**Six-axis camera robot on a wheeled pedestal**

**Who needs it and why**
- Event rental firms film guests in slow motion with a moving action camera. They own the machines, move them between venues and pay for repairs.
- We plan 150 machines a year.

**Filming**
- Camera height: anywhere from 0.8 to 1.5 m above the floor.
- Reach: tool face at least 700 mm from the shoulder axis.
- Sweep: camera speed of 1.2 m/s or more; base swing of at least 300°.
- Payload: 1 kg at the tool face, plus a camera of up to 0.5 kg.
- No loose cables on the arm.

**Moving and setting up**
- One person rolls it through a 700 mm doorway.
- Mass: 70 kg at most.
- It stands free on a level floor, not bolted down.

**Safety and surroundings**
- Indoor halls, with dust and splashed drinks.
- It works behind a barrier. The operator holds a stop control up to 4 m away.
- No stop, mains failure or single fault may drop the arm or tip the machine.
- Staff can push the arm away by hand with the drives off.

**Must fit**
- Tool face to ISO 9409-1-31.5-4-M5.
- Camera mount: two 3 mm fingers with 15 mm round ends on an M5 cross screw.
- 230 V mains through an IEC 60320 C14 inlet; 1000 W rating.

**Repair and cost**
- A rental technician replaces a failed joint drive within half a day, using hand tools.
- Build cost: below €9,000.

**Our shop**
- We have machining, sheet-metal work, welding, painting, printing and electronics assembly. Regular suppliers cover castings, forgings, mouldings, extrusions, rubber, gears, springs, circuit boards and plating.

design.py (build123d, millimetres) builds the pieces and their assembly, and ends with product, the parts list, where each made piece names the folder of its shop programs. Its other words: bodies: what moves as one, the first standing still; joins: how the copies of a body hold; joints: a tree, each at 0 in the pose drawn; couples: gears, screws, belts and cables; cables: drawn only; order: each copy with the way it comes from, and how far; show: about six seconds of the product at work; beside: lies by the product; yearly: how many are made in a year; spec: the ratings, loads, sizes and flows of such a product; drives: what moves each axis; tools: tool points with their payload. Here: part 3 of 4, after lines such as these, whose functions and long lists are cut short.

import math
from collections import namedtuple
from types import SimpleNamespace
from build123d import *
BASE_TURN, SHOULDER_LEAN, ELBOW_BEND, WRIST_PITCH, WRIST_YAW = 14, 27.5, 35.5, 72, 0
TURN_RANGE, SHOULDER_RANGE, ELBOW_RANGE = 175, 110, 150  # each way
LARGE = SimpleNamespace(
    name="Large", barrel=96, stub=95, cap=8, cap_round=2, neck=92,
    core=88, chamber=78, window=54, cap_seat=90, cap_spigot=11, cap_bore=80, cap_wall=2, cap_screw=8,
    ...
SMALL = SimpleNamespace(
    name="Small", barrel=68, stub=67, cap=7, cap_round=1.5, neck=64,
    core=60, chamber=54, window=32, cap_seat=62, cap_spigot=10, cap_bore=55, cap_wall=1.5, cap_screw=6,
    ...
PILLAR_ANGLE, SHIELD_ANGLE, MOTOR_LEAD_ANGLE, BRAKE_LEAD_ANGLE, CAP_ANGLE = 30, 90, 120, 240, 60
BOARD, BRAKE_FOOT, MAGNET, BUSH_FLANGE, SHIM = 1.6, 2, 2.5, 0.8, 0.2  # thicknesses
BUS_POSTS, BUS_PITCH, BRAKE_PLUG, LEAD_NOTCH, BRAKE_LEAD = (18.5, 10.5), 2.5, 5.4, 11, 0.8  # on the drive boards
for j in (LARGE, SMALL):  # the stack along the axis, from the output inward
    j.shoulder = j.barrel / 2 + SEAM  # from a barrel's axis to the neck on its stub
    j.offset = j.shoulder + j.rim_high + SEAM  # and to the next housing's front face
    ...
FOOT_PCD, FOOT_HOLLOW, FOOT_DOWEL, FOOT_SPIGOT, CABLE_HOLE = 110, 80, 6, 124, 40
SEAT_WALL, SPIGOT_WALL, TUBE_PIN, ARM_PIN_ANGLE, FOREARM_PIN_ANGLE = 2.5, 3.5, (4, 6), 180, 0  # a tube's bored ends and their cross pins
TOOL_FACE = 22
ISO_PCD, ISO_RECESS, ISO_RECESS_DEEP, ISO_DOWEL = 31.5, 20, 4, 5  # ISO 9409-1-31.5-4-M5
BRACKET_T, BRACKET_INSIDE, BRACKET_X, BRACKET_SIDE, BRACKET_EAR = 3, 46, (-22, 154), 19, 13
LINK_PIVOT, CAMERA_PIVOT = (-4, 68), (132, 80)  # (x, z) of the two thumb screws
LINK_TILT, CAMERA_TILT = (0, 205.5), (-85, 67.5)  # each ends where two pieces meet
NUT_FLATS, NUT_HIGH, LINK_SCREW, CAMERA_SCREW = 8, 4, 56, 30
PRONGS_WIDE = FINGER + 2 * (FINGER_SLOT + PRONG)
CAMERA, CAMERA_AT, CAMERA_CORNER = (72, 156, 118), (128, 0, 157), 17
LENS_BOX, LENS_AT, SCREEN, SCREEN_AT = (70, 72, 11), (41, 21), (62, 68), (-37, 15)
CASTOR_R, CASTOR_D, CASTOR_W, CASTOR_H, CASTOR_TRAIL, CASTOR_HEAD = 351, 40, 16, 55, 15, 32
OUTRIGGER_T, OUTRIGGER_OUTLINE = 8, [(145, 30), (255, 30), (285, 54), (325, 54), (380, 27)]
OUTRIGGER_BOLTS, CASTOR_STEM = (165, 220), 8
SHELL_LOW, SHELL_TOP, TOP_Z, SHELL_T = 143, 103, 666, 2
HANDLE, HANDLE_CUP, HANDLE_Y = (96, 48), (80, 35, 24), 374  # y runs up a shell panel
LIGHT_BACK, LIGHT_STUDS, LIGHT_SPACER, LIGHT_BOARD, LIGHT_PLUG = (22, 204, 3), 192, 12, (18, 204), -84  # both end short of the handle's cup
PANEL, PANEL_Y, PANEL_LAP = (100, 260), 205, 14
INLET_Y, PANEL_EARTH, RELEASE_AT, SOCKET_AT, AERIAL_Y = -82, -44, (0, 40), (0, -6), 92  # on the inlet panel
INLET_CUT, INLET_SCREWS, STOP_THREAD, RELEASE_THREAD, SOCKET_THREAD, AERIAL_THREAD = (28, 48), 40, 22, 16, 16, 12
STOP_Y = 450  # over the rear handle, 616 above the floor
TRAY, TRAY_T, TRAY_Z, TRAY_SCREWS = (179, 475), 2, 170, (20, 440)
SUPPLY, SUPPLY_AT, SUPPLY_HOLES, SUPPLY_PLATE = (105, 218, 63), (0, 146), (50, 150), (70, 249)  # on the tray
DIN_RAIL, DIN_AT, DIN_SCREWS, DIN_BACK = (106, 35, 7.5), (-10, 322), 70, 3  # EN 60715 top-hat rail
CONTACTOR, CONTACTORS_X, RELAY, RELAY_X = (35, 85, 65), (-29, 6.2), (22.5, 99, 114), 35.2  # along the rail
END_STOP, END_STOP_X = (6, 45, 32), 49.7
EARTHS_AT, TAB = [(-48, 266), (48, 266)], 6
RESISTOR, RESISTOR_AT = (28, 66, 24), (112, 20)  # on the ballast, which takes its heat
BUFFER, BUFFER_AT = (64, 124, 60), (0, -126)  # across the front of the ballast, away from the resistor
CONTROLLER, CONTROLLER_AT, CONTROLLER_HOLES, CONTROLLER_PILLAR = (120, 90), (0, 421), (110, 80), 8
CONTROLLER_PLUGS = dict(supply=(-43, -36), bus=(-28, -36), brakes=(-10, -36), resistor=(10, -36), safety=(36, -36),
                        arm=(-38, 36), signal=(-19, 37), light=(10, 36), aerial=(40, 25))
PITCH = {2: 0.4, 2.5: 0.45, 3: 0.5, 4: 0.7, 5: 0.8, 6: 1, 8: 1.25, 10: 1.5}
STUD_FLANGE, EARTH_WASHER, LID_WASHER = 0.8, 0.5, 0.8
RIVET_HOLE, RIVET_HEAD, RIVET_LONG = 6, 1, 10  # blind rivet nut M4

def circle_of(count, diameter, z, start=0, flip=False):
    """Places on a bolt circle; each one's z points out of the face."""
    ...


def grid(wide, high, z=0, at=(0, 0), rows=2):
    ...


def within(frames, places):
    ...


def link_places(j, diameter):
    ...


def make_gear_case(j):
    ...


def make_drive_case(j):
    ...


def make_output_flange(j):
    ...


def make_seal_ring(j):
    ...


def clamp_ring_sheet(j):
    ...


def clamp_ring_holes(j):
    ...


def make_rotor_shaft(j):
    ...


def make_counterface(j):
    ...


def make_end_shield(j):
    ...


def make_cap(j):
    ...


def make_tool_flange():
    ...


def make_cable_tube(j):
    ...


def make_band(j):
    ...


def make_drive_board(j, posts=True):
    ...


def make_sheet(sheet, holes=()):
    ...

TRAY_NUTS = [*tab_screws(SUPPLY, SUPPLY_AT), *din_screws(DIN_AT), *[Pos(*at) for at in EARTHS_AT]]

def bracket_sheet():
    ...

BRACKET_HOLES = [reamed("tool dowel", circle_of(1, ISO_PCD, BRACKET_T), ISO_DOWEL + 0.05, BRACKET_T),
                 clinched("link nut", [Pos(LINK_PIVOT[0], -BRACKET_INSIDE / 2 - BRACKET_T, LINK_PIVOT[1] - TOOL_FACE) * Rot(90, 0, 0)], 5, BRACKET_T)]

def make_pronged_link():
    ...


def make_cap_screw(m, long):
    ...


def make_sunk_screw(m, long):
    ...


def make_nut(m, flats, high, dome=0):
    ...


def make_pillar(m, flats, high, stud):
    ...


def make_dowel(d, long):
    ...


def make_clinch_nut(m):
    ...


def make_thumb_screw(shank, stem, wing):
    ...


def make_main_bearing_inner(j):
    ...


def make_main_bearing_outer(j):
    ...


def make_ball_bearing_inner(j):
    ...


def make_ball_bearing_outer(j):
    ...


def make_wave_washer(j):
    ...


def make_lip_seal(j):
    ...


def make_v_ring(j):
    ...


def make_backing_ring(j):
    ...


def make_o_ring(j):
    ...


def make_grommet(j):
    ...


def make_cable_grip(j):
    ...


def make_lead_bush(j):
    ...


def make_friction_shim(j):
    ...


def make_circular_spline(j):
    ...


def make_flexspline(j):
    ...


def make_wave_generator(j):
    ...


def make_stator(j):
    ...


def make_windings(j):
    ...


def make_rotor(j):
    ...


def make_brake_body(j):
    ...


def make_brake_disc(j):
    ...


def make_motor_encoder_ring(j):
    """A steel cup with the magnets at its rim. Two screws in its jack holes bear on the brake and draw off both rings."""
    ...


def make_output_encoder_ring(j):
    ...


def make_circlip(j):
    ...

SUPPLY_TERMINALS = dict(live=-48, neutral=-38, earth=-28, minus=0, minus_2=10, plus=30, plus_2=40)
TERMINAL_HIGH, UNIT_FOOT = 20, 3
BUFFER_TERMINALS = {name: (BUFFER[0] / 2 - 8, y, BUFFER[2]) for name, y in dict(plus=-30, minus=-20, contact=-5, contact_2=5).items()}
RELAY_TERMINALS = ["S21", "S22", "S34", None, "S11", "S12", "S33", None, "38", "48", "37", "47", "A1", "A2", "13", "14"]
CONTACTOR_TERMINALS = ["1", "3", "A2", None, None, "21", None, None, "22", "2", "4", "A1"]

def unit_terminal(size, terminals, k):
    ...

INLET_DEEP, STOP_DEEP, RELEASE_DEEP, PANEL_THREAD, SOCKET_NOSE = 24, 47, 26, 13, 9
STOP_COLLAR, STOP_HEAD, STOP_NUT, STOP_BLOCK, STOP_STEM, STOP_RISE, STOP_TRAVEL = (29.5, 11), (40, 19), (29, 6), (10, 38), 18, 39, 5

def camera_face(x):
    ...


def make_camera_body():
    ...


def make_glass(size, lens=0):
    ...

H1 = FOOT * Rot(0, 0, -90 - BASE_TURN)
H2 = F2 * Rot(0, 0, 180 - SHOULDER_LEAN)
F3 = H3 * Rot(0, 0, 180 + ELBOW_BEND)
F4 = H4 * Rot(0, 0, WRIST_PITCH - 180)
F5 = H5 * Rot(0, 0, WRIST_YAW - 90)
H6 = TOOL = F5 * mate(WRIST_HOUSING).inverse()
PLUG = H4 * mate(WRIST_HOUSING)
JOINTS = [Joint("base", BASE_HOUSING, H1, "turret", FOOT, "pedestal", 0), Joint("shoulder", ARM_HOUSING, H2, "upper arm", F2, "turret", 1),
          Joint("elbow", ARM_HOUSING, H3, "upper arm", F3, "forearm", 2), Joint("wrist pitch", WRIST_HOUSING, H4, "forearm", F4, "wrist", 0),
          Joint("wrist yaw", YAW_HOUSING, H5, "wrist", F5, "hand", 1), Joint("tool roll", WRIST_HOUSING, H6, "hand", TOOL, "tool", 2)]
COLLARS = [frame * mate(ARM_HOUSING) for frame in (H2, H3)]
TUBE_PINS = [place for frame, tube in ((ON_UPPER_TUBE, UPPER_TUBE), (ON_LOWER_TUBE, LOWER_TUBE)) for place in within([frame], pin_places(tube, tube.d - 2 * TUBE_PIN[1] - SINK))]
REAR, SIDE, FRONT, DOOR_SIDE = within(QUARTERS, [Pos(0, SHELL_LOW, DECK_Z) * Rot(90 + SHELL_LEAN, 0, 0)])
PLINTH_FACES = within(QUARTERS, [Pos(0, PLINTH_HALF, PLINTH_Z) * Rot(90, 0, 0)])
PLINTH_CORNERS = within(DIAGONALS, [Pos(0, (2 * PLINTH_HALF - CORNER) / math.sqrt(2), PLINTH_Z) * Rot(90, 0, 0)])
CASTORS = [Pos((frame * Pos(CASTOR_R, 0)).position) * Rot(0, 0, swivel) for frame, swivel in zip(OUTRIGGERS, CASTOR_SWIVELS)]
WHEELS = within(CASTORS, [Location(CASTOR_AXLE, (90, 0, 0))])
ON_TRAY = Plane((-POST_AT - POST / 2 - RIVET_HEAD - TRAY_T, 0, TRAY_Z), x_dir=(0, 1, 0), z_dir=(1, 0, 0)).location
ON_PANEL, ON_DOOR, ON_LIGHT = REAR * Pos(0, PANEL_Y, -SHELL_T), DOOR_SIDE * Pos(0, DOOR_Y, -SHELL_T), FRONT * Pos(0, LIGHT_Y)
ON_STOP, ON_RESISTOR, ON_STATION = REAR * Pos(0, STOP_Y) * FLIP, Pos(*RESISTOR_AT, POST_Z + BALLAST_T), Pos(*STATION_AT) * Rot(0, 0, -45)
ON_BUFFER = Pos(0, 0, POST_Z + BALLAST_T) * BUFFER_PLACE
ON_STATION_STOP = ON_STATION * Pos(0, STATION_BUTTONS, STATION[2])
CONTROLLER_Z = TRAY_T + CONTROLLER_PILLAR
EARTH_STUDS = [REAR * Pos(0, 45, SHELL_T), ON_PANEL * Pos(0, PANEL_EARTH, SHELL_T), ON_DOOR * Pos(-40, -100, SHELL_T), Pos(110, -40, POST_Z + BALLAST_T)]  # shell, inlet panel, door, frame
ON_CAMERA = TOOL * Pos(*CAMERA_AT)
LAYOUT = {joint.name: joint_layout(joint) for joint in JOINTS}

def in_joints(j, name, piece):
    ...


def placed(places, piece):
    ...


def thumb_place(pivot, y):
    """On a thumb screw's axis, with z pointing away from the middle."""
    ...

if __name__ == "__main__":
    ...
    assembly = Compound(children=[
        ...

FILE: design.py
        *in_joints(LARGE, "stator", make_stator(LARGE)),  # Large stator
        *in_joints(LARGE, "windings", make_windings(LARGE)),  # Large windings
        *in_joints(LARGE, "rotor shaft", make_rotor_shaft(LARGE)),  # Large rotor shaft
        *in_joints(LARGE, "rotor", make_rotor(LARGE)),  # Large rotor
        *in_joints(LARGE, "motor bearing inner", make_ball_bearing_inner(LARGE)),  # Large motor bearing inner
        *in_joints(LARGE, "motor bearing outer", make_ball_bearing_outer(LARGE)),  # Large motor bearing outer
        *in_joints(LARGE, "wave washer", make_wave_washer(LARGE)),  # Large wave washer
        *in_joints(LARGE, "end shield", make_end_shield(LARGE)),  # Large end shield
        *in_joints(LARGE, "lead bush", make_lead_bush(LARGE)),  # Large lead bush
        *in_joints(LARGE, "brake", make_brake_body(LARGE)),  # Large brake
        *in_joints(LARGE, "brake disc", make_brake_disc(LARGE)),  # Large brake disc
        *in_joints(LARGE, "shield screw", make_cap_screw(LARGE.m, LARGE.shield_screw)),  # Large shield screw
        *in_joints(LARGE, "motor encoder ring", make_motor_encoder_ring(LARGE)),  # Large motor encoder ring
        *in_joints(LARGE, "pillar", make_pillar(LARGE.m, LARGE.pillar_af, LARGE.pillar, LARGE.shield - 0.6)),  # Large pillar
        *in_joints(LARGE, "wave generator", make_wave_generator(LARGE)),  # Large wave generator
        *in_joints(LARGE, "circlip", make_circlip(LARGE)),  # Large circlip
        *in_joints(LARGE, "counterface", make_counterface(LARGE)),  # Large counterface
        *in_joints(LARGE, "circular spline", make_circular_spline(LARGE)),  # Large circular spline
        *in_joints(LARGE, "spline screw", make_cap_screw(LARGE.m, LARGE.spline_screw)),  # Large spline screw
        *in_joints(LARGE, "output flange", make_output_flange(LARGE)),  # Large output flange
        *in_joints(LARGE, "dowel", make_dowel(LARGE.dowel, 2 * LARGE.dowel)),  # Large dowel
        *in_joints(LARGE, "seal ring", make_seal_ring(LARGE)),  # Large seal ring
        *in_joints(LARGE, "lip seal", make_lip_seal(LARGE)),  # Large lip seal
        *in_joints(LARGE, "main bearing inner", make_main_bearing_inner(LARGE)),  # Large main bearing inner
        *in_joints(LARGE, "main bearing outer", make_main_bearing_outer(LARGE)),  # Large main bearing outer
        *in_joints(LARGE, "clamp ring", make_sheet(clamp_ring_sheet(LARGE), clamp_ring_holes(LARGE))),  # Large clamp ring
        *in_joints(LARGE, "clamp screw", make_sunk_screw(LARGE.m, LARGE.clamp_screw)),  # Large clamp screw
        *in_joints(LARGE, "cable tube", make_cable_tube(LARGE)),  # Large cable tube
        *in_joints(LARGE, "V-ring", make_v_ring(LARGE)),  # Large V-ring
        *in_joints(LARGE, "backing ring", make_backing_ring(LARGE)),  # Large backing ring
        *in_joints(LARGE, "friction shim", make_friction_shim(LARGE)),  # Large friction shim
        *in_joints(LARGE, "flexspline", make_flexspline(LARGE)),  # Large flexspline
        *in_joints(LARGE, "flexspline screw", make_cap_screw(LARGE.boss_m, LARGE.boss_screw)),  # Large flexspline screw
        *in_joints(LARGE, "cable grip", make_cable_grip(LARGE)),  # Large cable grip
        *in_joints(LARGE, "grommet", make_grommet(LARGE)),  # Large grommet
        *in_joints(LARGE, "ring screw", make_cap_screw(LARGE.m, LARGE.ring_screw)),  # Large ring screw
        *in_joints(LARGE, "output encoder ring", make_output_encoder_ring(LARGE)),  # Large output encoder ring
        *in_joints(LARGE, "drive board", make_drive_board(LARGE)),  # Large drive board
        *in_joints(LARGE, "board screw", make_cap_screw(LARGE.m, 6)),  # Large board screw
        *in_joints(LARGE, "cap", make_cap(LARGE)),  # Large cap
        *in_joints(LARGE, "O-ring", make_o_ring(LARGE)),  # Large O-ring
        *in_joints(LARGE, "cap screw", make_sunk_screw(LARGE.m, LARGE.cap_screw)),  # Large cap screw
        *in_joints(LARGE, "link screw", make_sunk_screw(LARGE.link_m, LARGE.link_screw)),  # Large link screw
        *in_joints(LARGE, "band", make_band(LARGE)),  # Large band
        *in_joints(SMALL, "gear case", make_gear_case(SMALL)),  # Small gear case
        *in_joints(SMALL, "drive case", make_drive_case(SMALL)),  # Small drive case
        *in_joints(SMALL, "case screw", make_sunk_screw(SMALL.m, SMALL.case_screw)),  # Small case screw
        *in_joints(SMALL, "stator", make_stator(SMALL)),  # Small stator
        *in_joints(SMALL, "windings", make_windings(SMALL)),  # Small windings
        *in_joints(SMALL, "rotor shaft", make_rotor_shaft(SMALL)),  # Small rotor shaft
        *in_joints(SMALL, "rotor", make_rotor(SMALL)),  # Small rotor
        *in_joints(SMALL, "motor bearing inner", make_ball_bearing_inner(SMALL)),  # Small motor bearing inner
        *in_joints(SMALL, "motor bearing outer", make_ball_bearing_outer(SMALL)),  # Small motor bearing outer
        *in_joints(SMALL, "wave washer", make_wave_washer(SMALL)),  # Small wave washer
        *in_joints(SMALL, "end shield", make_end_shield(SMALL)),  # Small end shield
        *in_joints(SMALL, "lead bush", make_lead_bush(SMALL)),  # Small lead bush
        *in_joints(SMALL, "brake", make_brake_body(SMALL)),  # Small brake
        *in_joints(SMALL, "brake disc", make_brake_disc(SMALL)),  # Small brake disc
        *in_joints(SMALL, "shield screw", make_cap_screw(SMALL.m, SMALL.shield_screw)),  # Small shield screw
        *in_joints(SMALL, "motor encoder ring", make_motor_encoder_ring(SMALL)),  # Small motor encoder ring
        *in_joints(SMALL, "pillar", make_pillar(SMALL.m, SMALL.pillar_af, SMALL.pillar, SMALL.shield - 0.6)),  # Small pillar
        *in_joints(SMALL, "wave generator", make_wave_generator(SMALL)),  # Small wave generator
        *in_joints(SMALL, "circlip", make_circlip(SMALL)),  # Small circlip
        *in_joints(SMALL, "counterface", make_counterface(SMALL)),  # Small counterface
        *in_joints(SMALL, "circular spline", make_circular_spline(SMALL)),  # Small circular spline
        *in_joints(SMALL, "spline screw", make_cap_screw(SMALL.m, SMALL.spline_screw)),  # Small spline screw
        *in_joints(SMALL, "output flange", make_output_flange(SMALL)),  # Small output flange
        *in_joints(SMALL, "dowel", make_dowel(SMALL.dowel, 2 * SMALL.dowel)),  # Small dowel
        *in_joints(SMALL, "seal ring", make_seal_ring(SMALL)),  # Small seal ring
        *in_joints(SMALL, "lip seal", make_lip_seal(SMALL)),  # Small lip seal
        *in_joints(SMALL, "main bearing inner", make_main_bearing_inner(SMALL)),  # Small main bearing inner
        *in_joints(SMALL, "main bearing outer", make_main_bearing_outer(SMALL)),  # Small main bearing outer
        *in_joints(SMALL, "clamp ring", make_sheet(clamp_ring_sheet(SMALL), clamp_ring_holes(SMALL))),  # Small clamp ring
        *in_joints(SMALL, "clamp screw", make_sunk_screw(SMALL.m, SMALL.clamp_screw)),  # Small clamp screw
        *in_joints(SMALL, "cable tube", make_cable_tube(SMALL)),  # Small cable tube
        *in_joints(SMALL, "V-ring", make_v_ring(SMALL)),  # Small V-ring
        *in_joints(SMALL, "backing ring", make_backing_ring(SMALL)),  # Small backing ring
        *in_joints(SMALL, "friction shim", make_friction_shim(SMALL)),  # Small friction shim
        *in_joints(SMALL, "flexspline", make_flexspline(SMALL)),  # Small flexspline
        *in_joints(SMALL, "flexspline screw", make_cap_screw(SMALL.boss_m, SMALL.boss_screw)),  # Small flexspline screw
        *in_joints(SMALL, "cable grip", make_cable_grip(SMALL)),  # Small cable grip
        *in_joints(SMALL, "grommet", make_grommet(SMALL)),  # Small grommet
        *in_joints(SMALL, "ring screw", make_cap_screw(SMALL.m, SMALL.ring_screw)),  # Small ring screw
        *in_joints(SMALL, "output encoder ring", make_output_encoder_ring(SMALL)),  # Small output encoder ring
        *in_joints(SMALL, "drive board", make_drive_board(SMALL)),  # Small drive board
        *in_joints(SMALL, "board screw", make_cap_screw(SMALL.m, 6)),  # Small board screw
        *in_joints(SMALL, "cap", make_cap(SMALL)),  # Small cap
        *in_joints(SMALL, "O-ring", make_o_ring(SMALL)),  # Small O-ring
        *in_joints(SMALL, "cap screw", make_sunk_screw(SMALL.m, SMALL.cap_screw)),  # Small cap screw
        *in_joints(SMALL, "link screw", make_sunk_screw(SMALL.link_m, SMALL.link_screw)),  # Small link screw
        *in_joints(SMALL, "band", make_band(SMALL)),  # Small band
        TOOL * make_tool_flange(),  # Tool flange-1
        TOOL * Pos(ISO_PCD / 2, 0, TOOL_FACE - 5.5) * make_dowel(ISO_DOWEL, 10),  # Tool dowel-1
        TOOL * Pos(0, 0, TOOL_FACE) * make_sheet(bracket_sheet(), BRACKET_HOLES),  # Camera bracket-1

        *placed(within([TOOL], circle_of(4, ISO_PCD, TOOL_FACE + BRACKET_T, 45)), make_cap_screw(5, 10)),  # Bracket screw
        TOOL * make_pronged_link(),  # Pronged link-1
        thumb_place(LINK_PIVOT, BRACKET_INSIDE / 2 + BRACKET_T) * make_thumb_screw(LINK_SCREW, 8, 24),  # Link thumb screw-1
        thumb_place(CAMERA_PIVOT, -PRONGS_WIDE / 2) * Rot(0, 0, 70) * make_thumb_screw(CAMERA_SCREW, 74, 38),  # Camera thumb screw-1
        thumb_place(LINK_PIVOT, -BRACKET_INSIDE / 2 - BRACKET_T) * make_clinch_nut(5),  # Link nut-1
        thumb_place(CAMERA_PIVOT, PRONGS_WIDE / 2) * Pos(0, 0, -NUT_HIGH) * make_nut(5, NUT_FLATS, NUT_HIGH, dome=10),  # Dome nut-1
        ON_CAMERA * make_camera_body(),  # Camera body-1
        ON_CAMERA * camera_face(LENS_BOX[2]).location * Pos(*LENS_AT) * make_glass((LENS_BOX[0] - 10, LENS_BOX[1] - 10), lens=28),  # Camera lens-1
        ON_CAMERA * camera_face(0).location * Pos(*SCREEN_AT) * make_glass(SCREEN),  # Camera front screen-1
        ON_CAMERA * camera_face(1.5 - CAMERA[0]).location * make_glass((CAMERA[1] - 22, CAMERA[2] - 24)),  # Camera rear screen-1
    ])


# ================================================================ the product
def made(name, material, finish, folder=None):
    return {name: {"folder": folder or name.lower().replace(" ", "_"), "material": material, "finish": finish}}


def bought(name, sold_as, finish=None, material=None, grams=None, **more):
    return {name: {"bought": sold_as, **{key: value for key, value in dict(finish=finish, material=material, grams=grams).items() if value}, **more}}


def thread(male, d, z0, z1, at=(0, 0), pitch=None):
    return {"male": male, "d": d, "pitch": pitch or PITCH[d], "from": [*at, z0], "to": [*at, z1]}


def by(*sizes):
    return " x ".join(f"{size:g}" for size in sizes)


BLACK, POWDER, DARK_STEEL = "#26282c paint", "#1b1d22 paint", "blackened steel"
ALUMINIUM, CASTING = "aluminium 6061-T6", "aluminium A356"
PLATE, STRONG_PLATE, SHEET_STEEL, GALVANISED = "mild steel S235", "structural steel S355", "steel DC01", "galvanised steel DX51D"
# Masses of the bought parts of a joint in grams, estimated from catalogue parts of like size.
GRAMS = {"Large": dict(inner=50, outer=60, spline=100, flex=45, wave=85, stator=125, windings=55, rotor=68, brake=150, disc=30, rings=(30, 8), seal=6, clip=2, backing=1.9, washer=0.5, pillar=3.5),
         "Small": dict(inner=13, outer=15, spline=25, flex=10, wave=13, stator=36, windings=20, rotor=20, brake=42, disc=8, rings=(18, 5), seal=2, clip=0.5, backing=0.8, washer=0.2, pillar=1.6)}


def joint_pieces(j):
    n, g = j.name + " ", GRAMS[j.name]
    gear = f"strain wave reducer, hollow-shaft cup component set {j.gear}, {j.series}, {j.ratio} to 1, {j.rated} N m"
    motor = f"frameless torque motor {by(*j.motor)}, bore {j.rotor_bore}, {j.torque} N m, 48 V"
    brake = f"slim spring-applied brake {j.brake_torque} N m, 48 V, bore {j.journal}, {by(j.brake, j.brake_long)}"
    main = f"slim crossed roller bearing {by(*j.main)}"
    groups = [
        *[made(n + name, ALUMINIUM, "aluminium") for name in ("gear case", "drive case", "end shield", "seal ring")], made(n + "cap", ALUMINIUM, BLACK), made(n + "clamp ring", STRONG_PLATE, DARK_STEEL),
        made(n + "output flange", "aluminium 7075-T6", "grey anodised aluminium"), made(n + "rotor shaft", "steel C45", "ground steel"), made(n + "cable tube", "stainless steel 304", "stainless steel"),
        made(n + "band", "rubber EPDM", "#26282c plastic"), made(n + "drive board", "FR4", "green"), made(n + "counterface", "steel C45", "ground steel"),
        bought(n + "circular spline", gear, "grey steel", "cast iron", g["spline"]), bought(n + "flexspline", gear, "bright steel", "alloy steel", g["flex"]),
        bought(n + "wave generator", gear, "bright steel", "bearing steel", g["wave"]),
        bought(n + "stator", motor, "steel", "laminated silicon steel", g["stator"]), bought(n + "windings", motor, "copper", "copper, potted", g["windings"]),
        bought(n + "rotor", motor, "nickel", "steel ring with neodymium magnets", g["rotor"]),
        bought(n + "brake", brake, "zinc steel", PLATE, g["brake"]), bought(n + "brake disc", brake, "black", "steel hub with friction disc", g["disc"]),
        bought(n + "main bearing inner", main, "ground steel", "bearing steel", g["inner"]), bought(n + "main bearing outer", main, "ground steel", "bearing steel", g["outer"]),
        bought(n + "motor bearing inner", f"BEARING {j.ball}"), bought(n + "motor bearing outer", f"BEARING {j.ball}"),
        bought(n + "wave washer", f"bearing preload wave washer for {j.ball_od} bore", DARK_STEEL, "spring steel", g["washer"], flexible=True),
        bought(n + "circlip", f"shaft circlip DIN 471 {by(j.journal, j.clip[1])}", DARK_STEEL, "spring steel", g["clip"], flexible=True),
        bought(n + "motor encoder ring", f"magnetic encoder ring {j.magnets[1]} on a steel hub, bore {j.journal} N6, {j.poles} poles", "dark grey", "steel with bonded neodymium", g["rings"][0]),
        bought(n + "output encoder ring", f"two-track nonius encoder ring {j.magnets[0]} on a steel hub, bore {j.tube}, absolute", "dark grey", "steel with bonded ferrite", g["rings"][1]),
        bought(n + "V-ring", f"V-ring face seal, type A, for a shaft of {j.tube_stock}", "black rubber", "rubber NBR", 0.5),
        bought(n + "backing ring", f"shim ring {by(*j.backing)}, steel, DIN 988", "steel", "steel strip, cold rolled", g["backing"]),
        bought(n + "lip seal", f"radial shaft seal {by(*j.seal)}", "black rubber", "rubber NBR", g["seal"]), bought(n + "O-ring", f"ORING {j.cap_seat - 3}x1.5", material="rubber NBR"),
        bought(n + "grommet", f"rubber end grommet for tube {by(j.tube, j.tube_wall)}", "black rubber", "rubber EPDM", 0.3),
        bought(n + "cable grip", f"split rubber grommet for tube {by(j.tube, j.tube_wall)}, three cores of {j.wire}", "black rubber", "rubber EPDM", 0.6),
        bought(n + "lead bush", f"rubber cable sleeve for hole {j.lead_hole}", "black rubber", "rubber NBR", 0.2),
        bought(n + "friction shim", f"diamond-coated friction shim for strain wave set {j.gear}", "grey steel", "spring steel", g["washer"]),
        bought(n + "pillar", f"male-female hexagon standoff M{j.m} x {j.pillar}", "brass", "brass", g["pillar"], threads=[thread(True, j.m, 0, 0.6 - j.shield), thread(False, j.m, j.pillar, j.pillar - 6)]),
        bought(n + "dowel", f"ISO2338 {j.dowel}x{2 * j.dowel}"), bought(n + "flexspline screw", f"ISO4762 M{j.boss_m}x{j.boss_screw}", DARK_STEEL),
        *[bought(n + name + " screw", f"ISO4762 M{j.m}x{long}", DARK_STEEL) for name, long in (("ring", j.ring_screw), ("spline", j.spline_screw), ("shield", j.shield_screw), ("board", 6))],
        *[bought(n + name + " screw", f"ISO10642 M{m}x{long}", DARK_STEEL) for name, m, long in (("link", j.link_m, j.link_screw), ("clamp", j.m, j.clamp_screw), ("case", j.m, j.case_screw), ("cap", j.m, j.cap_screw))],
    ]
    return {name: piece for group in groups for name, piece in group.items()}


CASTOR_SOLD, CAMERA_SOLD = f"swivel castor {by(CASTOR_D, CASTOR_W)} with brake, stem M{CASTOR_STEM} x {OUTRIGGER_T}, 35 kg", "action camera with battery, wireless, 1080p at 240 frames a second"
STOP_SOLD = "emergency stop button 22 mm, 40 mm head, twist release, 2 NC"
STATION_SOLD = "hand-held emergency stop station, 40 mm head, 2 NC, with reset button and 5 m lead"
PIECES = {name: piece for group in [
    *[made(name, PLATE, POWDER) for name in ("Floor plate", "Post", "Arm plate", "Ballast")], *[made(name, PLATE, BLACK) for name in ("Outrigger", "Rail")],
    *[made(name, SHEET_STEEL, POWDER) for name in ("Lid", "Shell front", "Shell rear", "Shell side", "Shell door side", "Deck", "Plinth front", "Plinth side", "Plinth corner", "Door", "Vent hood", "Inlet panel")],
    *[made(name, GALVANISED, "zinc steel") for name in ("Tray", "Supply plate")], made("Controller board", "FR4", "green"), made("Light board", "FR4", "white"), made("Diffuser", "acrylic", "#eee4ff plastic"),
    *[made(name, CASTING, BLACK) for name in ("Base housing", "Arm housing", "Wrist housing", "Yaw housing", "Forearm bend")],
    *[made(name, ALUMINIUM, BLACK) for name in ("Foot", "Tube collar", "Upper arm tube", "Forearm tube", "Forearm plug", "Tool flange")],
    made("Forearm band", "rubber EPDM", "#26282c plastic", "small_band"), made("Collar band", "rubber EPDM", "#26282c plastic", "large_band"),
    made("Camera bracket", "aluminium 5052-H32", BLACK), made("Pronged link", "PA12", "black plastic"),
    joint_pieces(LARGE), joint_pieces(SMALL),
    bought("Castor head", CASTOR_SOLD, "zinc steel", "zinc steel", 30, threads=[thread(True, CASTOR_STEM, 0, OUTRIGGER_T)]),
    bought("Castor fork", CASTOR_SOLD, "zinc steel", "zinc steel", 50), bought("Castor wheel", CASTOR_SOLD, "#2a2c30 plastic", "polyurethane", 22),
    bought("Handle", f"snap-in recessed handle {by(*HANDLE)}, for 2 mm sheet", "#1b1d22 plastic", "ABS", 22),
    bought("Power supply", f"enclosed power supply 48 V 1000 W, 21 A, constant-current limit, with fan, {by(SUPPLY[1], SUPPLY[0], SUPPLY[2])}", "aluminium", "aluminium case", 1500,
           threads=[thread(False, 4, 0, 5, tuple(place.position)[:2]) for place in grid(*SUPPLY_HOLES)]),
    bought("Contactor", f"modular contactor {by(*CONTACTOR)} for DIN rail, 2 NO and a mirror NC, 32 A at 48 V DC, coil 24 V 2 W with suppressor", "light grey plastic", "PA6 V0", 230),
    bought("Safety relay", f"two-channel safety relay {by(*RELAY)} for DIN rail, 24 V 2 W, monitored reset, one instant contact and two delayed by 0.6 s", "yellow plastic", "PA6 V0", 180),
    bought("DIN rail", f"top-hat rail EN 60715 {by(*DIN_RAIL[1:])}, {DIN_RAIL[0]} long", "zinc steel", "zinc steel", 36), bought("End stop", f"snap-on end stop {by(*END_STOP)} for DIN rail", "grey plastic", "PA6 V0", 5),
    bought("Braking resistor", "aluminium-housed braking resistor 4.7 ohm 100 W with thermal switch 120 C, NC", "gold", "aluminium", 110),
    bought("Buffer module", f"capacitor buffer module 48 V 20 A, 300 J usable, with charge limit and a supply-good contact, {by(BUFFER[1], BUFFER[0], BUFFER[2])}", "aluminium", "aluminium case", 750),
    bought("Mains inlet", "IEC appliance inlet with switch and fuse T 8 A, C14, 10 A, screwed", "black plastic", "PA6 V0", 30),
    bought("Stop button", STOP_SOLD, "yellow plastic", "PA6", 14, threads=[thread(True, STOP_THREAD, -PANEL_THREAD, -0.5, pitch=1.5)]), bought("Stop button head", STOP_SOLD, "red plastic", "PA6", 14),
    bought("Stop button nut", STOP_SOLD, "grey plastic", "PA6", 4, threads=[thread(False, STOP_THREAD, -SHELL_T - STOP_NUT[1], -SHELL_T, pitch=1.5)]),
    bought("Stop button contacts", STOP_SOLD, "grey plastic", "PA6", 28),
    bought("Release button", "panel push button 16 mm with guard ring, 2 NO, 1 A at 48 V DC", "blue plastic", "PA6", 12, threads=[thread(True, RELEASE_THREAD, 0, PANEL_THREAD, pitch=1)]),
    bought("Stop socket", "circular panel socket 16 mm, 6 pins", "nickel", "zinc", 10, threads=[thread(True, SOCKET_THREAD, 0, PANEL_THREAD, pitch=1), thread(True, SOCKET_THREAD, -2, -SOCKET_NOSE, pitch=1)]),
    bought("Stop plug", "circular plug 16 mm, 6 pins", "nickel", "zinc", 14, threads=[thread(False, SOCKET_THREAD, 5 - SOCKET_NOSE, -SOCKET_NOSE, pitch=1)]),
    bought("Stop station", STATION_SOLD, "yellow plastic", "ABS", 210), bought("Stop station head", STATION_SOLD, "red plastic", "PA6", 14),
    bought("Aerial", "puck aerial 2.4 GHz, 46 x 15, with U.FL lead", "black plastic", "ABS", 30, threads=[thread(True, AERIAL_THREAD, 0, PANEL_THREAD, pitch=1)]),
    *[bought(name, f"panel nut M{d} x 1", "nickel", "brass", threads=[thread(False, d, 0, 3, pitch=1)]) for name, d in (("Release button nut", RELEASE_THREAD), ("Stop socket nut", SOCKET_THREAD), ("Aerial nut", AERIAL_THREAD))],
    bought("Rivet nut", "blind rivet nut M4, flat head, sheet 0.5-3, steel", "zinc steel", "zinc steel", 1.4, threads=[thread(False, 4, 4.5 - RIVET_LONG, -RIVET_LONG)]),
    *[bought(name, f"weld stud M{m} x {long}, ISO 13918 PT, steel 4.8", "copper", PLATE, 0.8, threads=[thread(True, m, STUD_FLANGE, long)]) for name, m, long in (("Light stud", 3, 20), ("Earth stud", 4, 8), ("Lid stud", 4, 20))],
    bought("Earth washer", "toothed lock washer DIN 6797 A 4.3", "zinc steel", "spring steel"),
    bought("Light spacer", f"spacer sleeve 3.2 x 7 x {LIGHT_SPACER}", "white plastic", "PA6", 0.4),
    *[bought(name, f"camera thumb screw M5 x {long}", "black plastic", "steel with moulded knob", grams, threads=[thread(True, 5, 14 - long, -long)])
      for name, long, grams in (("Link thumb screw", LINK_SCREW, 18), ("Camera thumb screw", CAMERA_SCREW, 24))],
    bought("Camera body", CAMERA_SOLD, "#3b3e43 plastic", "PC", 270),
    *[bought(name, CAMERA_SOLD, "#101216 plastic", "glass", 10) for name in ("Camera lens", "Camera front screen", "Camera rear screen")],
    *[bought(name, size, DARK_STEEL) for name, size in {
        "Outrigger bolt": "ISO4762 M8x25", "Rail bolt": "ISO7380 M6x16", "Foot bolt": "ISO4762 M8x30", "Collar screw": f"ISO10642 M{LARGE.link_m}x{LARGE.link_screw}", "Bracket screw": "ISO4762 M5x10",
        "Plug screw": f"ISO10642 M{SMALL.link_m}x{SMALL.link_screw}", "Door screw": "ISO7380 M4x8", "Panel screw": "ISO7380 M4x8", "Inlet screw": "ISO7380 M3x8"}.items()],
    *[bought(name, size) for name, size in {
        "Tray nut": "CLINCH M4", "Door nut": "CLINCH M4", "Panel nut": "CLINCH M4", "Inlet nut": "CLINCH M3", "Controller pillar": f"STANDOFF M3x{CONTROLLER_Z}",
        "Tray screw": "ISO7380 M4x16", "Supply screw": "ISO7380 M4x6", "Unit screw": "ISO4762 M4x8", "Earth screw": "ISO4762 M4x8", "Controller screw": "ISO4762 M3x6", "Light nut": "ISO4032 M3",
        "Lid nut": "ISO4032 M4", "Lid washer": "ISO7089 M4", "Link nut": "CLINCH M5", "Resistor screw": "ISO4762 M4x10", "Buffer screw": "ISO4762 M4x10",
        "Collar dowel": f"ISO2338 {LARGE.dowel}x{2 * LARGE.dowel}", "Tube pin": f"ISO2338 {TUBE_PIN[0]}x{TUBE_PIN[1]}",
        "Earth nut": "ISO4032 M4", "Dome nut": "DIN1587 M5", "Foot dowel": f"ISO2338 {FOOT_DOWEL}x20", "Plug dowel": f"ISO2338 {SMALL.dowel}x{2 * SMALL.dowel}", "Tool dowel": f"ISO2338 {ISO_DOWEL}x10"}.items()],
] for name, piece in group.items()}


def copies(name, count, first=1):
    return [f"{name}-{k}" for k in range(first, first + count)]


def own(joint, *names):
    """The copies of these pieces that belong to one joint."""
    return [copy for name in names for count in [len(LAYOUT[joint.name][name][1])] for copy in copies(f"{joint.h.j.name} {name}", count, joint.n * count + 1)]


def point(frame, *at):
    return [round(v, 4) for v in (frame * Pos(*at)).position]


def heading(frame, *way):
    return [round(v, 6) for v in ((frame * Pos(*way)).position - frame.position).normalized()]


HOUSING_COPIES = ["Base housing-1", "Arm housing-1", "Arm housing-2", "Wrist housing-1", "Yaw housing-1", "Wrist housing-2"]
CAMERA_COPIES = ["Camera body-1", "Camera lens-1", "Camera front screen-1", "Camera rear screen-1"]
BODIES = {
    "pedestal": ["Floor plate-1"], "turret": [],
    "upper arm": [*copies("Tube collar", 2), *copies("Collar dowel", 2), *copies("Collar band", 2), *copies("Collar screw", 2 * LARGE.link_n), "Upper arm tube-1", *copies("Tube pin", 2)],
    "forearm": ["Forearm bend-1", "Forearm tube-1", "Forearm plug-1", "Plug dowel-1", "Forearm band-1", *copies("Tube pin", 2, 3), *copies("Plug screw", SMALL.link_n)], "wrist": [], "hand": [],
    "tool": ["Tool flange-1", "Tool dowel-1", "Camera bracket-1", *copies("Bracket screw", 4), "Link thumb screw-1", "Link nut-1"],
    "camera link": ["Pronged link-1", "Camera thumb screw-1", "Dome nut-1"], "camera": CAMERA_COPIES, "stop button": ["Stop button head-1"], "station stop": ["Stop station head-1"],
    **{f"castor {part} {k}": [f"Castor {part}-{k}"] for k in range(1, 5) for part in ("fork", "wheel")},
}
for joint, housing in zip(JOINTS, HOUSING_COPIES):
    BODIES[joint.case_body].append(housing)
    for name, (body, _) in LAYOUT[joint.name].items():
        BODIES.setdefault(body, []).extend(own(joint, name))

# Each limit is the joint's own. Within them the controller keeps the camera off the forearm, and the arm off the pedestal and the floor.
# It also slows the arm as it reaches out: over base, shoulder and elbow, the sum of each one's speed times the distance from its axis to camera, wrist or elbow,
# whichever is farthest, stays within 1.5 m/s. An axis has its full 150 degrees a second to 570 mm out, and about 90 with the arm stretched
POSE = [(BASE_TURN, TURN_RANGE, -1), (SHOULDER_LEAN, SHOULDER_RANGE, -1), (ELBOW_BEND, ELBOW_RANGE, 1), (WRIST_PITCH, TURN_RANGE, 1), (WRIST_YAW, TURN_RANGE, 1), (0, TURN_RANGE, 1)]
CAMERA_CLEAR = {"wrist pitch": {"tool roll": -70}, "wrist yaw": {"tool roll": TURN_RANGE}}  # so turned, the camera passes the forearm over the joint's whole range
AXES, COUPLES, DRIVES = [], [], []
for joint, (angle, limit, sense) in zip(JOINTS, POSE):
    j, axis = joint.h.j, heading(joint.case, 0, 0, sense)
    on, moves = (joint.flange_body, joint.case_body) if sense < 0 else (joint.case_body, joint.flange_body)
    AXES += [{"name": joint.name, "type": "hinge", "on": on, "moves": moves, "at": point(joint.case, 0, 0, j.main_z + j.main[2] / 2), "axis": axis, "range": [-limit - angle, limit - angle],
              **({"after": CAMERA_CLEAR[joint.name]} if joint.name in CAMERA_CLEAR else {})},
             {"name": joint.name + " rotor", "type": "hinge", "on": joint.case_body, "moves": joint.name + " rotor", "at": point(joint.case, 0, 0, j.stack_z), "axis": axis}]
    COUPLES.append({"follows": joint.name + " rotor", "drive": joint.name, "ratio": -j.ratio * sense, "between": own(joint, "wave generator", "flexspline"), "unit": True})
    DRIVES.append({"joint": joint.name, "by": own(joint, "stator", "rotor"), "rated": j.rated, "peak": j.peak, "speed": j.speed, "brake": True})
for name, on, moves, (x, z), limits, pair in (("link tilt", "tool", "camera link", LINK_PIVOT, LINK_TILT, ["Camera bracket-1", "Pronged link-1"]),  # set by hand, clamped by the thumb screws
                                              ("camera tilt", "camera link", "camera", CAMERA_PIVOT, CAMERA_TILT, ["Pronged link-1", "Camera body-1"])):
    AXES.append({"name": name, "type": "hinge", "on": on, "moves": moves, "at": point(TOOL, x, 0, z), "axis": heading(TOOL, 0, -1, 0), "range": list(limits), "holds_by": pair})
for name, frame in (("stop button", ON_STOP), ("station stop", ON_STATION_STOP)):
    AXES.append({"name": name, "type": "slide", "on": "pedestal", "moves": name, "at": point(frame, 0, 0, STOP_RISE), "axis": heading(frame, 0, 0, -1), "range": [0, STOP_TRAVEL]})
for k, (castor, wheel) in enumerate(zip(CASTORS, WHEELS), 1):
    AXES += [{"name": f"castor swivel {k}", "type": "hinge", "on": "pedestal", "moves": f"castor fork {k}", "at": point(castor, 0, 0, -5), "axis": [0, 0, 1]},
             {"name": f"castor wheel {k}", "type": "hinge", "on": f"castor fork {k}", "moves": f"castor wheel {k}", "at": point(wheel, 0, 0, 0), "axis": heading(castor, 0, 1, 0)}]

# ---------------------------------------------------------------- joins: steel is MIG and TIG welded, the studs by capacitor discharge; glue is retaining compound or epoxy
# Every screw of the arm and of the castor frame, and each castor's stem, is set with thread locker, which also seals the caps' threads.
# The gears are packed with grease, which the lip seal, the V-ring, the 2RS motor bearings and sealant on the drive case's pilot keep from brake, encoders and board.
# The counterface is bedded on the nose's end in a medium-strength retaining compound, which seals it there and lets it be pulled off.
SHELLS = ["Shell rear-1", "Shell side-1", "Shell front-1", "Shell door side-1"]
PLINTHS = ["Plinth front-1", "Plinth side-1", "Plinth front-2", "Plinth side-2"]
RAIL_UNITS = [*copies("Contactor", 2), "Safety relay-1", *copies("End stop", 2)]
CLINCHED = [(copies("Tray nut", len(TRAY_NUTS)) + copies("Controller pillar", 4), "Tray-1"), (copies("Door nut", 8), "Shell door side-1"), (copies("Panel nut", 6), "Shell rear-1"), (copies("Inlet nut", 2), "Inlet panel-1"),
            (["Link nut-1"], "Camera bracket-1")]
JOINS = [
    *[[post, plate, "weld"] for post in copies("Post", 4) for plate in ("Floor plate-1", "Ballast-1", "Arm plate-1")],
    *[[shell, other, "weld"] for k, shell in enumerate(SHELLS) for other in ("Lid-1", "Deck-1", SHELLS[k - 1])],
    *[[plinth, other, "weld"] for k, plinth in enumerate(PLINTHS) for other in ("Deck-1", f"Plinth corner-{k + 1}", f"Plinth corner-{(k - 1) % 4 + 1}")],
    *[[corner, "Deck-1", "weld"] for corner in copies("Plinth corner", 4)], *[[stud, "Shell front-1", "weld"] for stud in copies("Light stud", 2)],
    *[[stud, piece, "weld"] for stud, piece in zip(copies("Earth stud", 4), ("Shell rear-1", "Inlet panel-1", "Door-1", "Ballast-1"))],
    *[[stud, "Lid-1", "weld"] for stud in copies("Lid stud", 4)], ["Dome nut-1", "Pronged link-1", "press"],
    *[[hood, "Door-1", "weld"] for hood in copies("Vent hood", 2)],  # without a gap along top and sides, so that nothing seeps in
    *[[nut, sheet, "press"] for nuts, sheet in CLINCHED for nut in nuts],
    *[[nut, f"Post-{k}", "crimp"] for nut, k in zip(copies("Rivet nut", 4), (1, 1, 3, 3))],  # set blind, by folding the neck
    ["Handle-1", "Shell front-1", "snap"], ["Handle-2", "Shell rear-1", "snap"], *[[unit, "DIN rail-1", "snap"] for unit in RAIL_UNITS],
    *[[glass, CAMERA_COPIES[0], "glue"] for glass in CAMERA_COPIES[1:]],
    *[[dowel, "Arm plate-1", "press"] for dowel in copies("Foot dowel", 2)], ["Plug dowel-1", "Forearm plug-1", "press"],
    ["Tool dowel-1", "Tool flange-1", "press"],  # m6 in the standard's H7 hole is a light fit, and retaining compound secures it
    *[[collar, "Upper arm tube-1", "glue"] for collar in copies("Tube collar", 2)], ["Forearm bend-1", "Forearm tube-1", "glue"], ["Forearm plug-1", "Forearm tube-1", "glue"],
    *[[pin, spigot, "press"] for pin, spigot in zip(copies("Tube pin", 4), (*copies("Tube collar", 2), "Forearm bend-1", "Forearm plug-1"))],
    *[[dowel, collar, "press"] for dowel, collar in zip(copies("Collar dowel", 2), copies("Tube collar", 2))],
]
for joint in JOINTS:
    for names, other, how in ((["stator"], "drive case", "glue"), (["rotor", "counterface"], "rotor shaft", "glue"), (["motor bearing inner", "motor encoder ring"], "rotor shaft", "press"),
                              (["lip seal"], "seal ring", "press"), (["dowel"], "output flange", "press"), (["cable tube"], "output flange", "glue"),
                              (["output encoder ring", "V-ring", "grommet", "cable grip"], "cable tube", "press"), (["lead bush"], "end shield", "press")):
        JOINS += [[copy, *own(joint, other), how] for copy in own(joint, *names)]
    JOINS.append([own(joint, "motor bearing outer")[1], *own(joint, "end shield"), "glue"])  # bonded under the wave washer's preload


# ---------------------------------------------------------------- order of assembly
def put(names, frame=None, way=(0, 0, 1), travel=60):
    names = [names] if isinstance(names, str) else names
    return {"put": names, **({"from": heading(frame, *way), "travel": travel} if frame else {})}


def each(names, places, travel=30):
    return [put(name, place, travel=travel) for name, place in zip(names, places)]


def group(name, *steps):
    return {"group": name, "steps": list(steps)}


WORLD, BACK = Pos(), (0, 0, -1)


def joint_steps(joint, housing):
    """Builds one joint on the bench. The two splines are meshed in plain view; then the motor is turned as it brings the wave generator in."""
    def front(*names):
        return put(own(joint, *names), joint.case, travel=150)

    def rear(*names):
        return put(own(joint, *names), joint.case, BACK, 150)

    def part(name, way):
        return put(f"@{joint.name} {name}", joint.case, way, 150)

    rings = list(zip(own(joint, "motor bearing inner"), own(joint, "motor bearing outer")))
    return [
        group(joint.name + " shaft", put(own(joint, "rotor shaft")), rear("rotor"), put(list(rings[0]), joint.case), put(list(rings[1]), joint.case, BACK)),
        group(joint.name + " motor", put(own(joint, "drive case")), rear("stator", "windings"), part("shaft", BACK), rear("wave washer"), rear("end shield"), rear("lead bush"),
              rear("brake", "brake disc"), rear("shield screw"), rear("motor encoder ring"), rear("pillar"), front("wave generator"), front("circlip"), front("counterface")),
        group(joint.name + " seal", put(own(joint, "seal ring")), front("lip seal")),
        group(joint.name + " output", put(own(joint, "output flange")), front("dowel"), part("seal", BACK), rear("main bearing inner", "main bearing outer"), rear("clamp ring"), rear("clamp screw"),
              rear("cable tube"), rear("friction shim"), rear("flexspline"), rear("flexspline screw"), rear("backing ring"), rear("V-ring"), front("cable grip")),
        group(joint.name + " drive", put(own(joint, "gear case")), part("output", (0, 0, 1)), rear("circular spline"), rear("spline screw"), part("motor", BACK),
              *each(own(joint, "case screw"), LAYOUT[joint.name]["case screw"][1], 20), rear("output encoder ring"), rear("grommet")),
        group(joint.name + " joint", put(housing), part("drive", (0, 0, 1)), front("ring screw"), rear("drive board"), rear("board screw")),
    ]


def cap_steps(joint):
    """A cap goes on once the arm stands and its wires are plugged in, and comes off the same way."""
    return [group(joint.name + " lid", put(own(joint, "cap")), put(own(joint, "O-ring"), joint.case)), put(f"@{joint.name} lid", joint.case, BACK),
            *each(own(joint, "cap screw"), LAYOUT[joint.name]["cap screw"][1], 20)]


def stretched(names):
    return {"put": names, "in_place": "opened"}  # a closed rubber ring: it is stretched on before the next link and slid home after the screws


def link_steps(joint):
    return [*each(own(joint, "link screw"), LAYOUT[joint.name]["link screw"][1], 20), stretched(own(joint, "band"))]


def collar_steps(k):
    screws = copies("Collar screw", LARGE.link_n, k * LARGE.link_n + 1)
    return [*each(screws, within([COLLARS[k]], link_places(LARGE, LARGE.neck)), 20), stretched([f"Collar band-{k + 1}"])]


def earth_steps(k):
    return [put(f"Earth {name}-{k}", EARTH_STUDS[k - 1]) for name in ("stud", "washer", "nut")]


def inside_shell(names, frame):
    return {"put": names, "path": [[25 * v for v in heading(frame, 0, 0, 1)], [0, 0, -600]]}


J1, J2, J3, J4, J5, J6 = JOINTS
ORDER = [
    put("Floor plate-1"), put("Ballast-1", WORLD), put(copies("Post", 4), WORLD), put("Arm plate-1", WORLD), *earth_steps(4), put(copies("Rivet nut", 4), ON_TRAY, BACK), put(copies("Foot dowel", 2), WORLD),
    put("Braking resistor-1", WORLD), put(copies("Resistor screw", 2), WORLD), put("Buffer module-1", WORLD), put(copies("Buffer screw", 2), WORLD, travel=80),
    *[put(copies(name, count), WORLD, way) for name, count, way in (("Outrigger", 4, BACK), ("Outrigger bolt", 8, BACK), ("Rail", 4, (0, 0, 1)), ("Rail bolt", 16, BACK))],
    *[put([f"Castor {part}-{k}" for part in ("head", "fork", "wheel")], WORLD, BACK) for k in range(1, 5)],
    group("supply", put("Power supply-1"), put("Supply plate-1", ON_TRAY, BACK), put(copies("Supply screw", 4), ON_TRAY, BACK)),
    group("tray", put("Tray-1"), put(CLINCHED[0][0], ON_TRAY, BACK), put("@supply", ON_TRAY), put(["DIN rail-1", *copies("Earth washer", 2, 5)], ON_TRAY),
          put([*copies("Unit screw", 4), *copies("Earth screw", 2)], ON_TRAY, travel=100), *[put(unit, ON_TRAY, travel=130) for unit in RAIL_UNITS],
          put("Controller board-1", ON_TRAY, travel=130), put(copies("Controller screw", 4), ON_TRAY)),
    put("@tray", ON_TRAY, BACK, 200), put(copies("Tray screw", 4), ON_TRAY, BACK),
    group("front panel", put("Shell front-1"), put(copies("Light stud", 2), FRONT)), group("rear panel", put("Shell rear-1"), put(copies("Panel nut", 6), REAR), put("Earth stud-1", REAR)),
    group("door frame", put("Shell door side-1"), put(copies("Door nut", 8), DOOR_SIDE)), group("top", put("Lid-1"), put(copies("Lid stud", 4), WORLD, BACK)),
    group("cover", put("Deck-1"), put("@front panel", FRONT, BACK), put("@rear panel", REAR, BACK), put("Shell side-1", SIDE, BACK), put("@door frame", DOOR_SIDE, BACK), put("@top", WORLD),
          *[put(name, frame, BACK) for name, frame in zip(PLINTHS + copies("Plinth corner", 4), PLINTH_FACES + PLINTH_CORNERS)],
          *[inside_shell(names, FRONT) for names in (["Diffuser-1"], copies("Light spacer", 2), ["Light board-1"], copies("Light nut", 2))], *[inside_shell([name], REAR) for name in ("Earth washer-1", "Earth nut-1")],
          put(["Stop button-1", "Stop button head-1"], REAR, BACK), inside_shell(["Stop button nut-1"], REAR)),
    put("@cover", WORLD, travel=650), put(copies("Lid washer", 4), WORLD, BACK, 20), put(copies("Lid nut", 4), WORLD, BACK, 20),
    {"put": ["Stop button contacts-1"], "path": [[60 * v for v in heading(REAR, 0, 0, 1)], [200, 0, 0]]},  # through the door's opening
    put("Foot-1", WORLD), put(copies("Foot bolt", 4), WORLD, travel=100), put("Handle-1", FRONT, BACK), put("Handle-2", REAR, BACK),
    group("inlet", put("Inlet panel-1"), put(copies("Inlet nut", 2), REAR), *earth_steps(2), put(["Mains inlet-1", "Release button-1", "Stop socket-1", "Aerial-1"], REAR, BACK),
          put(copies("Inlet screw", 2), REAR, BACK), put(["Release button nut-1", "Stop socket nut-1", "Aerial nut-1"], REAR)),
    put("@inlet", REAR, BACK, 80), put(copies("Panel screw", 6), REAR, BACK),
    *[step for joint, housing in zip(JOINTS, HOUSING_COPIES) for step in joint_steps(joint, housing)],
    group("upper arm link", put("Upper arm tube-1"), put("Tube collar-1", COLLARS[0]), put("Tube collar-2", COLLARS[1]), *each(copies("Tube pin", 2), TUBE_PINS[:2]),
          *each(copies("Collar dowel", 2), COLLARS)),
    group("upper arm", put("@shoulder joint"), put("@upper arm link", COLLARS[0], BACK), *collar_steps(0)),
    group("column", put("@base joint"), put("@upper arm", H2, BACK), *link_steps(J2)),  # joined on the bench, where the driver has room all round
    put("@column", H1, BACK), *link_steps(J1), put("@elbow joint", COLLARS[1]), *collar_steps(1),
    group("forearm link", put("Forearm bend-1"), put("Forearm tube-1", PLUG), put("Forearm plug-1", PLUG), *each(copies("Tube pin", 2, 3), TUBE_PINS[2:]), put("Plug dowel-1", PLUG)),
    put("@forearm link", F3), *link_steps(J3),
    put("@wrist pitch joint", PLUG), *each(copies("Plug screw", SMALL.link_n), within([PLUG], link_places(SMALL, SMALL.neck)), 20), stretched(["Forearm band-1"]),
    put("@wrist yaw joint", F4), *link_steps(J4), put("@tool roll joint", F5), *link_steps(J5), put("Tool flange-1", TOOL), *link_steps(J6),
    group("bracket", put("Camera bracket-1"), put("Link nut-1", TOOL, (0, -1, 0))), group("link", put("Pronged link-1"), put("Dome nut-1", TOOL, (0, 1, 0))),
    put("Tool dowel-1", TOOL), put("@bracket", TOOL), put(copies("Bracket screw", 4), TOOL, travel=80), put("@link", TOOL, travel=80),
    put("Link thumb screw-1", TOOL, (0, 1, 0), 80), put(CAMERA_COPIES, TOOL), put("Camera thumb screw-1", TOOL, (0, -1, 0)),
    *[step for joint in JOINTS for step in cap_steps(joint)],
    group("door", put("Door-1"), put(copies("Vent hood", 2), DOOR_SIDE, BACK), *earth_steps(3)), put("@door", DOOR_SIDE, BACK), put(copies("Door screw", 8), DOOR_SIDE, BACK),
    put(["Stop station-1", "Stop station head-1"], WORLD), put("Stop plug-1", REAR, BACK),
]


# ---------------------------------------------------------------- wiring
def via(body, frame, at, way):
    return [body, point(frame, *at), heading(frame, *way)]


def backward(points):
    return [[body, at, [-v for v in way]] for body, at, way in reversed(points)]


def cable(d, colour, *points):
    return {"d": d, "finish": colour + " plastic", "through": list(points)}


def lane(j, core):
    """Where a core (0 plus, 1 the signal cable, 2 minus) lies in the bundle, how high it runs over the board, and the radius of its bends."""
    return (core - 1) * (j.wire + 0.1), j.board_z + 1.5 - 3.3 * j.wire, 3.3 * j.wire


def to_terminal(joint, core, x, side, thin=False):
    """Through the board's hole or notch at x, and over to the inner (0) or outer (1) terminal; heavy cores end on the two posts."""
    j = joint.h.j
    y, z, turn = lane(j, core)
    heavy = j is LARGE and core != 1 and not thin
    end = Vector(BUS_POSTS[0], (core - 1) * BUS_POSTS[1], z) if heavy else Vector(j.plugs[side][0], j.plugs[side][1] + (core - 1) * 2 * BUS_PITCH, z)
    way = (end - Vector(x, y, z)).normalized()
    return [via(joint.case_body, joint.case, tuple(at), tuple(to)) for at, to in (((x, y, z + turn), BACK), (Vector(x, y, z) + way * turn, way), (end, way))]


def through_tube(joint, core, thin=False):
    """From the output flange through the hollow shaft, where the wire twists, to the board."""
    j, y = joint.h.j, lane(joint.h.j, core)[0]
    return [via(joint.flange_body, joint.flange, (0, y, j.floor + 2), BACK), via(joint.flange_body, joint.flange, (0, y, j.boss_z), BACK),
            via(joint.case_body, joint.case, (0, y, j.shield_z), BACK), *to_terminal(joint, core, 0, 0, thin)]


def to_stub(joint, core):
    """From the board down its notch, along the drive case and out through the stub."""
    j, front, up = joint.h.j, joint.h.front, (0, 0, 1)
    y, notch, side, sweep = lane(j, core)[0], j.notch[0] + j.wire + 1.5, (j.main[1] + j.core) / 4 - 0.3, 5 * j.wire + 2
    return [*backward(to_terminal(joint, core, notch, 1)),
            *[via(joint.case_body, joint.case, at, way) for at, way in (((notch, y, j.shield_z - 11), up), ((side, y, j.shield_z + 4), up), ((side, y, -front - sweep), up), ((side + sweep, y, -front), (1, 0, 0)))]]


def round_rim(joint, frame, d, y, terminal):
    """A lead comes up through a notch in the board's rim and turns inward to its screw terminal."""
    j, turn = joint.h.j, 3.1 * d
    r, z = j.lead_rim + d / 2, j.board_z - BOARD - 3
    return [via(joint.case_body, frame, at, way) for at, way in (((r, y, j.board_z + 1), BACK), ((r, y, z + turn), BACK), ((r - turn, y, z), (-1, 0, 0)), ((terminal, y, z), (-1, 0, 0)))]


def drive_leads(joint):
    """Three phases through the end shield and two brake leads, to terminals on the cap's side of the board."""
    j, body, (terminal, pitch) = joint.h.j, joint.case_body, joint.h.j.motor_plug
    motor, brake, coil = joint.case * Rot(0, 0, MOTOR_LEAD_ANGLE), joint.case * Rot(0, 0, BRAKE_LEAD_ANGLE), j.stack_z - j.motor[1] - j.coil
    return [*[cable(j.lead, colour, via(body, motor, (j.motor[0] / 2 - 3.3, k * (j.lead + 0.1), coil), (0.2, 0, -1)), via(body, motor, (j.brake / 2 + j.lead + 0.4, k * (j.lead + 0.1), j.shield_z), (0.2, 0, -1)),
                    *round_rim(joint, motor, j.lead, k * pitch, terminal)) for k, colour in ((-1, "yellow"), (0, "blue"), (1, "white"))],
            *[cable(BRAKE_LEAD, colour, via(body, brake, (j.brake / 2, k, j.brake_z + 4), (1, 0, 0)), *round_rim(joint, brake, BRAKE_LEAD, 1.27 * k, j.lead_rim - BRAKE_PLUG)) for k, colour in ((-1, "red"), (1, "black"))]]


def tray_point(at, x=0, y=0, z=0):
    return at[0] + x, at[1] + y, TRAY_T + z


def supply_terminal(name):
    return tray_point(SUPPLY_AT, SUPPLY_TERMINALS[name], SUPPLY[1] / 2 - 8, TRAY_T + TERMINAL_HIGH)


def contactor_terminal(k, name):
    return tray_point((DIN_AT[0] + CONTACTORS_X[k], DIN_AT[1]), *unit_terminal(CONTACTOR, CONTACTOR_TERMINALS, CONTACTOR_TERMINALS.index(name)))


def relay_terminal(name):
    return tray_point((DIN_AT[0] + RELAY_X, DIN_AT[1]), *unit_terminal(RELAY, RELAY_TERMINALS, RELAY_TERMINALS.index(name)))

def controller_pin(plug, pin=0):
    return tray_point(CONTROLLER_AT, CONTROLLER_PLUGS[plug][0] + pin, CONTROLLER_PLUGS[plug][1], CONTROLLER_PILLAR + BOARD)


def arch(d, colour, a, b, high, frame=ON_TRAY):
    """A wire from one terminal up over the units and down to another."""
    run = Vector(b[0] - a[0], b[1] - a[1])
    way, r = tuple(run.normalized()), min(run.length / 2 - 0.5, 14, high - max(a[2], b[2]) - 1)
    return cable(d, colour, *[via("pedestal", frame, at, to) for at, to in (
        (a, (0, 0, 1)), ((*a[:2], high - r), (0, 0, 1)), ((a[0] + r * way[0], a[1] + r * way[1], high), way), ((b[0] - r * way[0], b[1] - r * way[1], high), way), ((*b[:2], high - r), BACK), (b, BACK))])


def to_tray(d, colour, frame, at, terminal, high):
    """A wire from a part on the shell, in between the posts and down to a terminal on the tray."""
    start, over = Vector(point(frame, *at)), Vector(point(ON_TRAY, *terminal[:2], high))
    middle = Vector(over.X + 35, (start.Y + over.Y) / 2 * 0.7, (start.Z + over.Z) / 2)
    return cable(d, colour, via("pedestal", frame, at, (0, 0, 1)), via("pedestal", WORLD, tuple(middle), (min(over.X + 35 - start.X, 0), over.Y - start.Y, 1.5 * (over.Z - start.Z))),
                 via("pedestal", ON_TRAY, (*terminal[:2], high), BACK), via("pedestal", ON_TRAY, terminal, BACK))


def to_ballast(d, colour, pin, frame, terminal):
    """A wire from the inlet panel, in between the posts and down to a terminal of a unit on the ballast."""
    start, end = Vector(point(ON_PANEL, *pin)), Vector(point(frame, *terminal))
    return cable(d, colour, via("pedestal", ON_PANEL, pin, (0, 0, 1)), via("pedestal", WORLD, (35, 0, (start.Z + end.Z) / 2), (end.X - start.X, end.Y - start.Y, end.Z - start.Z)),
                 via("pedestal", frame, terminal, BACK))


EARTH_IN, EARTH_OUT = [tray_point(at, z=EARTH_WASHER + 4) for at in EARTHS_AT]
STOP_PINS = [tuple(place.position) for place in grid(STOP_BLOCK[0], STOP_BLOCK[1] - 10, STOP_DEEP + SHELL_T, (0, STOP_Y - PANEL_Y))]
SOCKET_PINS = [tuple(place.position) for place in grid(5, 7, PANEL_THREAD, SOCKET_AT, rows=3)]
RESISTOR_PINS = [tuple(place.position) for place in grid(16, 50, RESISTOR[2])]  # the winding's two ends, and the thermal switch's
LOW, HIGH = TRAY_T + DIN_BACK + CONTACTOR[2] + 14, TRAY_T + DIN_BACK + RELAY[2] + 9  # wires that clear the contactors, and the relay too
CABLES = [
    *[to_tray(2.6, colour, ON_PANEL, (x, INLET_Y, INLET_DEEP), supply_terminal(name), high) for colour, x, name, high in (("brown", -7, "live", 80), ("blue", 7, "neutral", 86))],
    arch(2.6, "green", (0, INLET_Y + 12, INLET_DEEP), (0, PANEL_EARTH, SHELL_T + 8), INLET_DEEP + 16, ON_PANEL), arch(2.6, "green", EARTH_IN, supply_terminal("earth"), 46),
    *[to_tray(2.6, "green", stud, (0, 0, 8), screw, high) for stud, screw, high in zip(EARTH_STUDS, (EARTH_OUT, EARTH_IN, EARTH_OUT, EARTH_OUT), (92, 80, 98, 104))],
    arch(3.6, "red", supply_terminal("plus"), contactor_terminal(0, "1"), LOW), arch(3.6, "red", contactor_terminal(0, "2"), contactor_terminal(1, "1"), LOW),
    arch(3.6, "red", contactor_terminal(1, "2"), controller_pin("bus", -2.5), LOW), arch(3.6, "black", supply_terminal("minus"), controller_pin("bus", 2.5), LOW + 8),
    arch(1.6, "red", supply_terminal("plus_2"), controller_pin("supply", -2.5), HIGH), arch(1.6, "black", supply_terminal("minus_2"), controller_pin("supply", 2.5), LOW + 12),
    arch(1.6, "violet", controller_pin("brakes", -2.5), contactor_terminal(0, "3"), LOW + 4), arch(1.6, "violet", contactor_terminal(0, "4"), contactor_terminal(1, "3"), LOW + 4),
    arch(1.6, "violet", contactor_terminal(1, "4"), controller_pin("brakes", 2.5), LOW + 4),
    *[to_tray(1.6, "violet", ON_PANEL * Pos(*RELEASE_AT), (x, 0, RELEASE_DEEP), contactor_terminal(k, name), HIGH + 4) for x, k, name in ((-3, 0, "3"), (3, 1, "4"))],
    *[to_tray(2.6, "white", ON_RESISTOR, at, controller_pin("resistor", pin), HIGH + 8) for at, pin in zip(RESISTOR_PINS[:2], (-2.5, 2.5))],
    *[to_tray(3.6, colour, ON_BUFFER, BUFFER_TERMINALS[name], supply_terminal(name + "_2"), LOW + 8) for colour, name in (("red", "plus"), ("black", "minus"))],
    *[arch(1.6, colour, controller_pin("safety", pin), relay_terminal(name), HIGH + 6) for pin, colour, name in ((-5, "red", "A1"), (0, "black", "A2"), (5, "orange", "14"))],
    *[arch(1.6, "red", relay_terminal(a), relay_terminal(b), HIGH) for a, b in (("A1", "13"), ("13", "37"), ("13", "47"))],
    *[arch(1.6, colour, relay_terminal(a), contactor_terminal(k, b), HIGH + 9 + 2 * k) for k, output in enumerate(("38", "48")) for a, b, colour in ((output, "A1", "orange"), ("A2", "A2", "black"))],
    *[to_tray(1.6, "yellow", ON_PANEL, at, relay_terminal(name), HIGH + 4) for at, name in zip(STOP_PINS[2:], ("S11", "S21"))],
    *[wire for pin, frame, (a, b), name in ((SOCKET_PINS[2], ON_RESISTOR, RESISTOR_PINS[2:], "S12"), (SOCKET_PINS[3], ON_BUFFER, (BUFFER_TERMINALS["contact"], BUFFER_TERMINALS["contact_2"]), "S22"))
      for wire in (to_ballast(1.6, "yellow", pin, frame, a), to_tray(1.6, "yellow", frame, b, relay_terminal(name), HIGH + 12))],
    *[arch(1.6, "yellow", a, b, STOP_DEEP + 14, ON_PANEL) for a, b in zip(STOP_PINS[:2], SOCKET_PINS[4:])],
    *[to_tray(1.6, "pink", ON_PANEL, at, terminal, HIGH + 4) for at, terminal in zip(SOCKET_PINS[:2], (relay_terminal("S33"), contactor_terminal(0, "21")))],
    arch(1.6, "pink", contactor_terminal(0, "22"), contactor_terminal(1, "21"), LOW + 4), arch(1.6, "pink", contactor_terminal(1, "22"), relay_terminal("S34"), HIGH + 2),
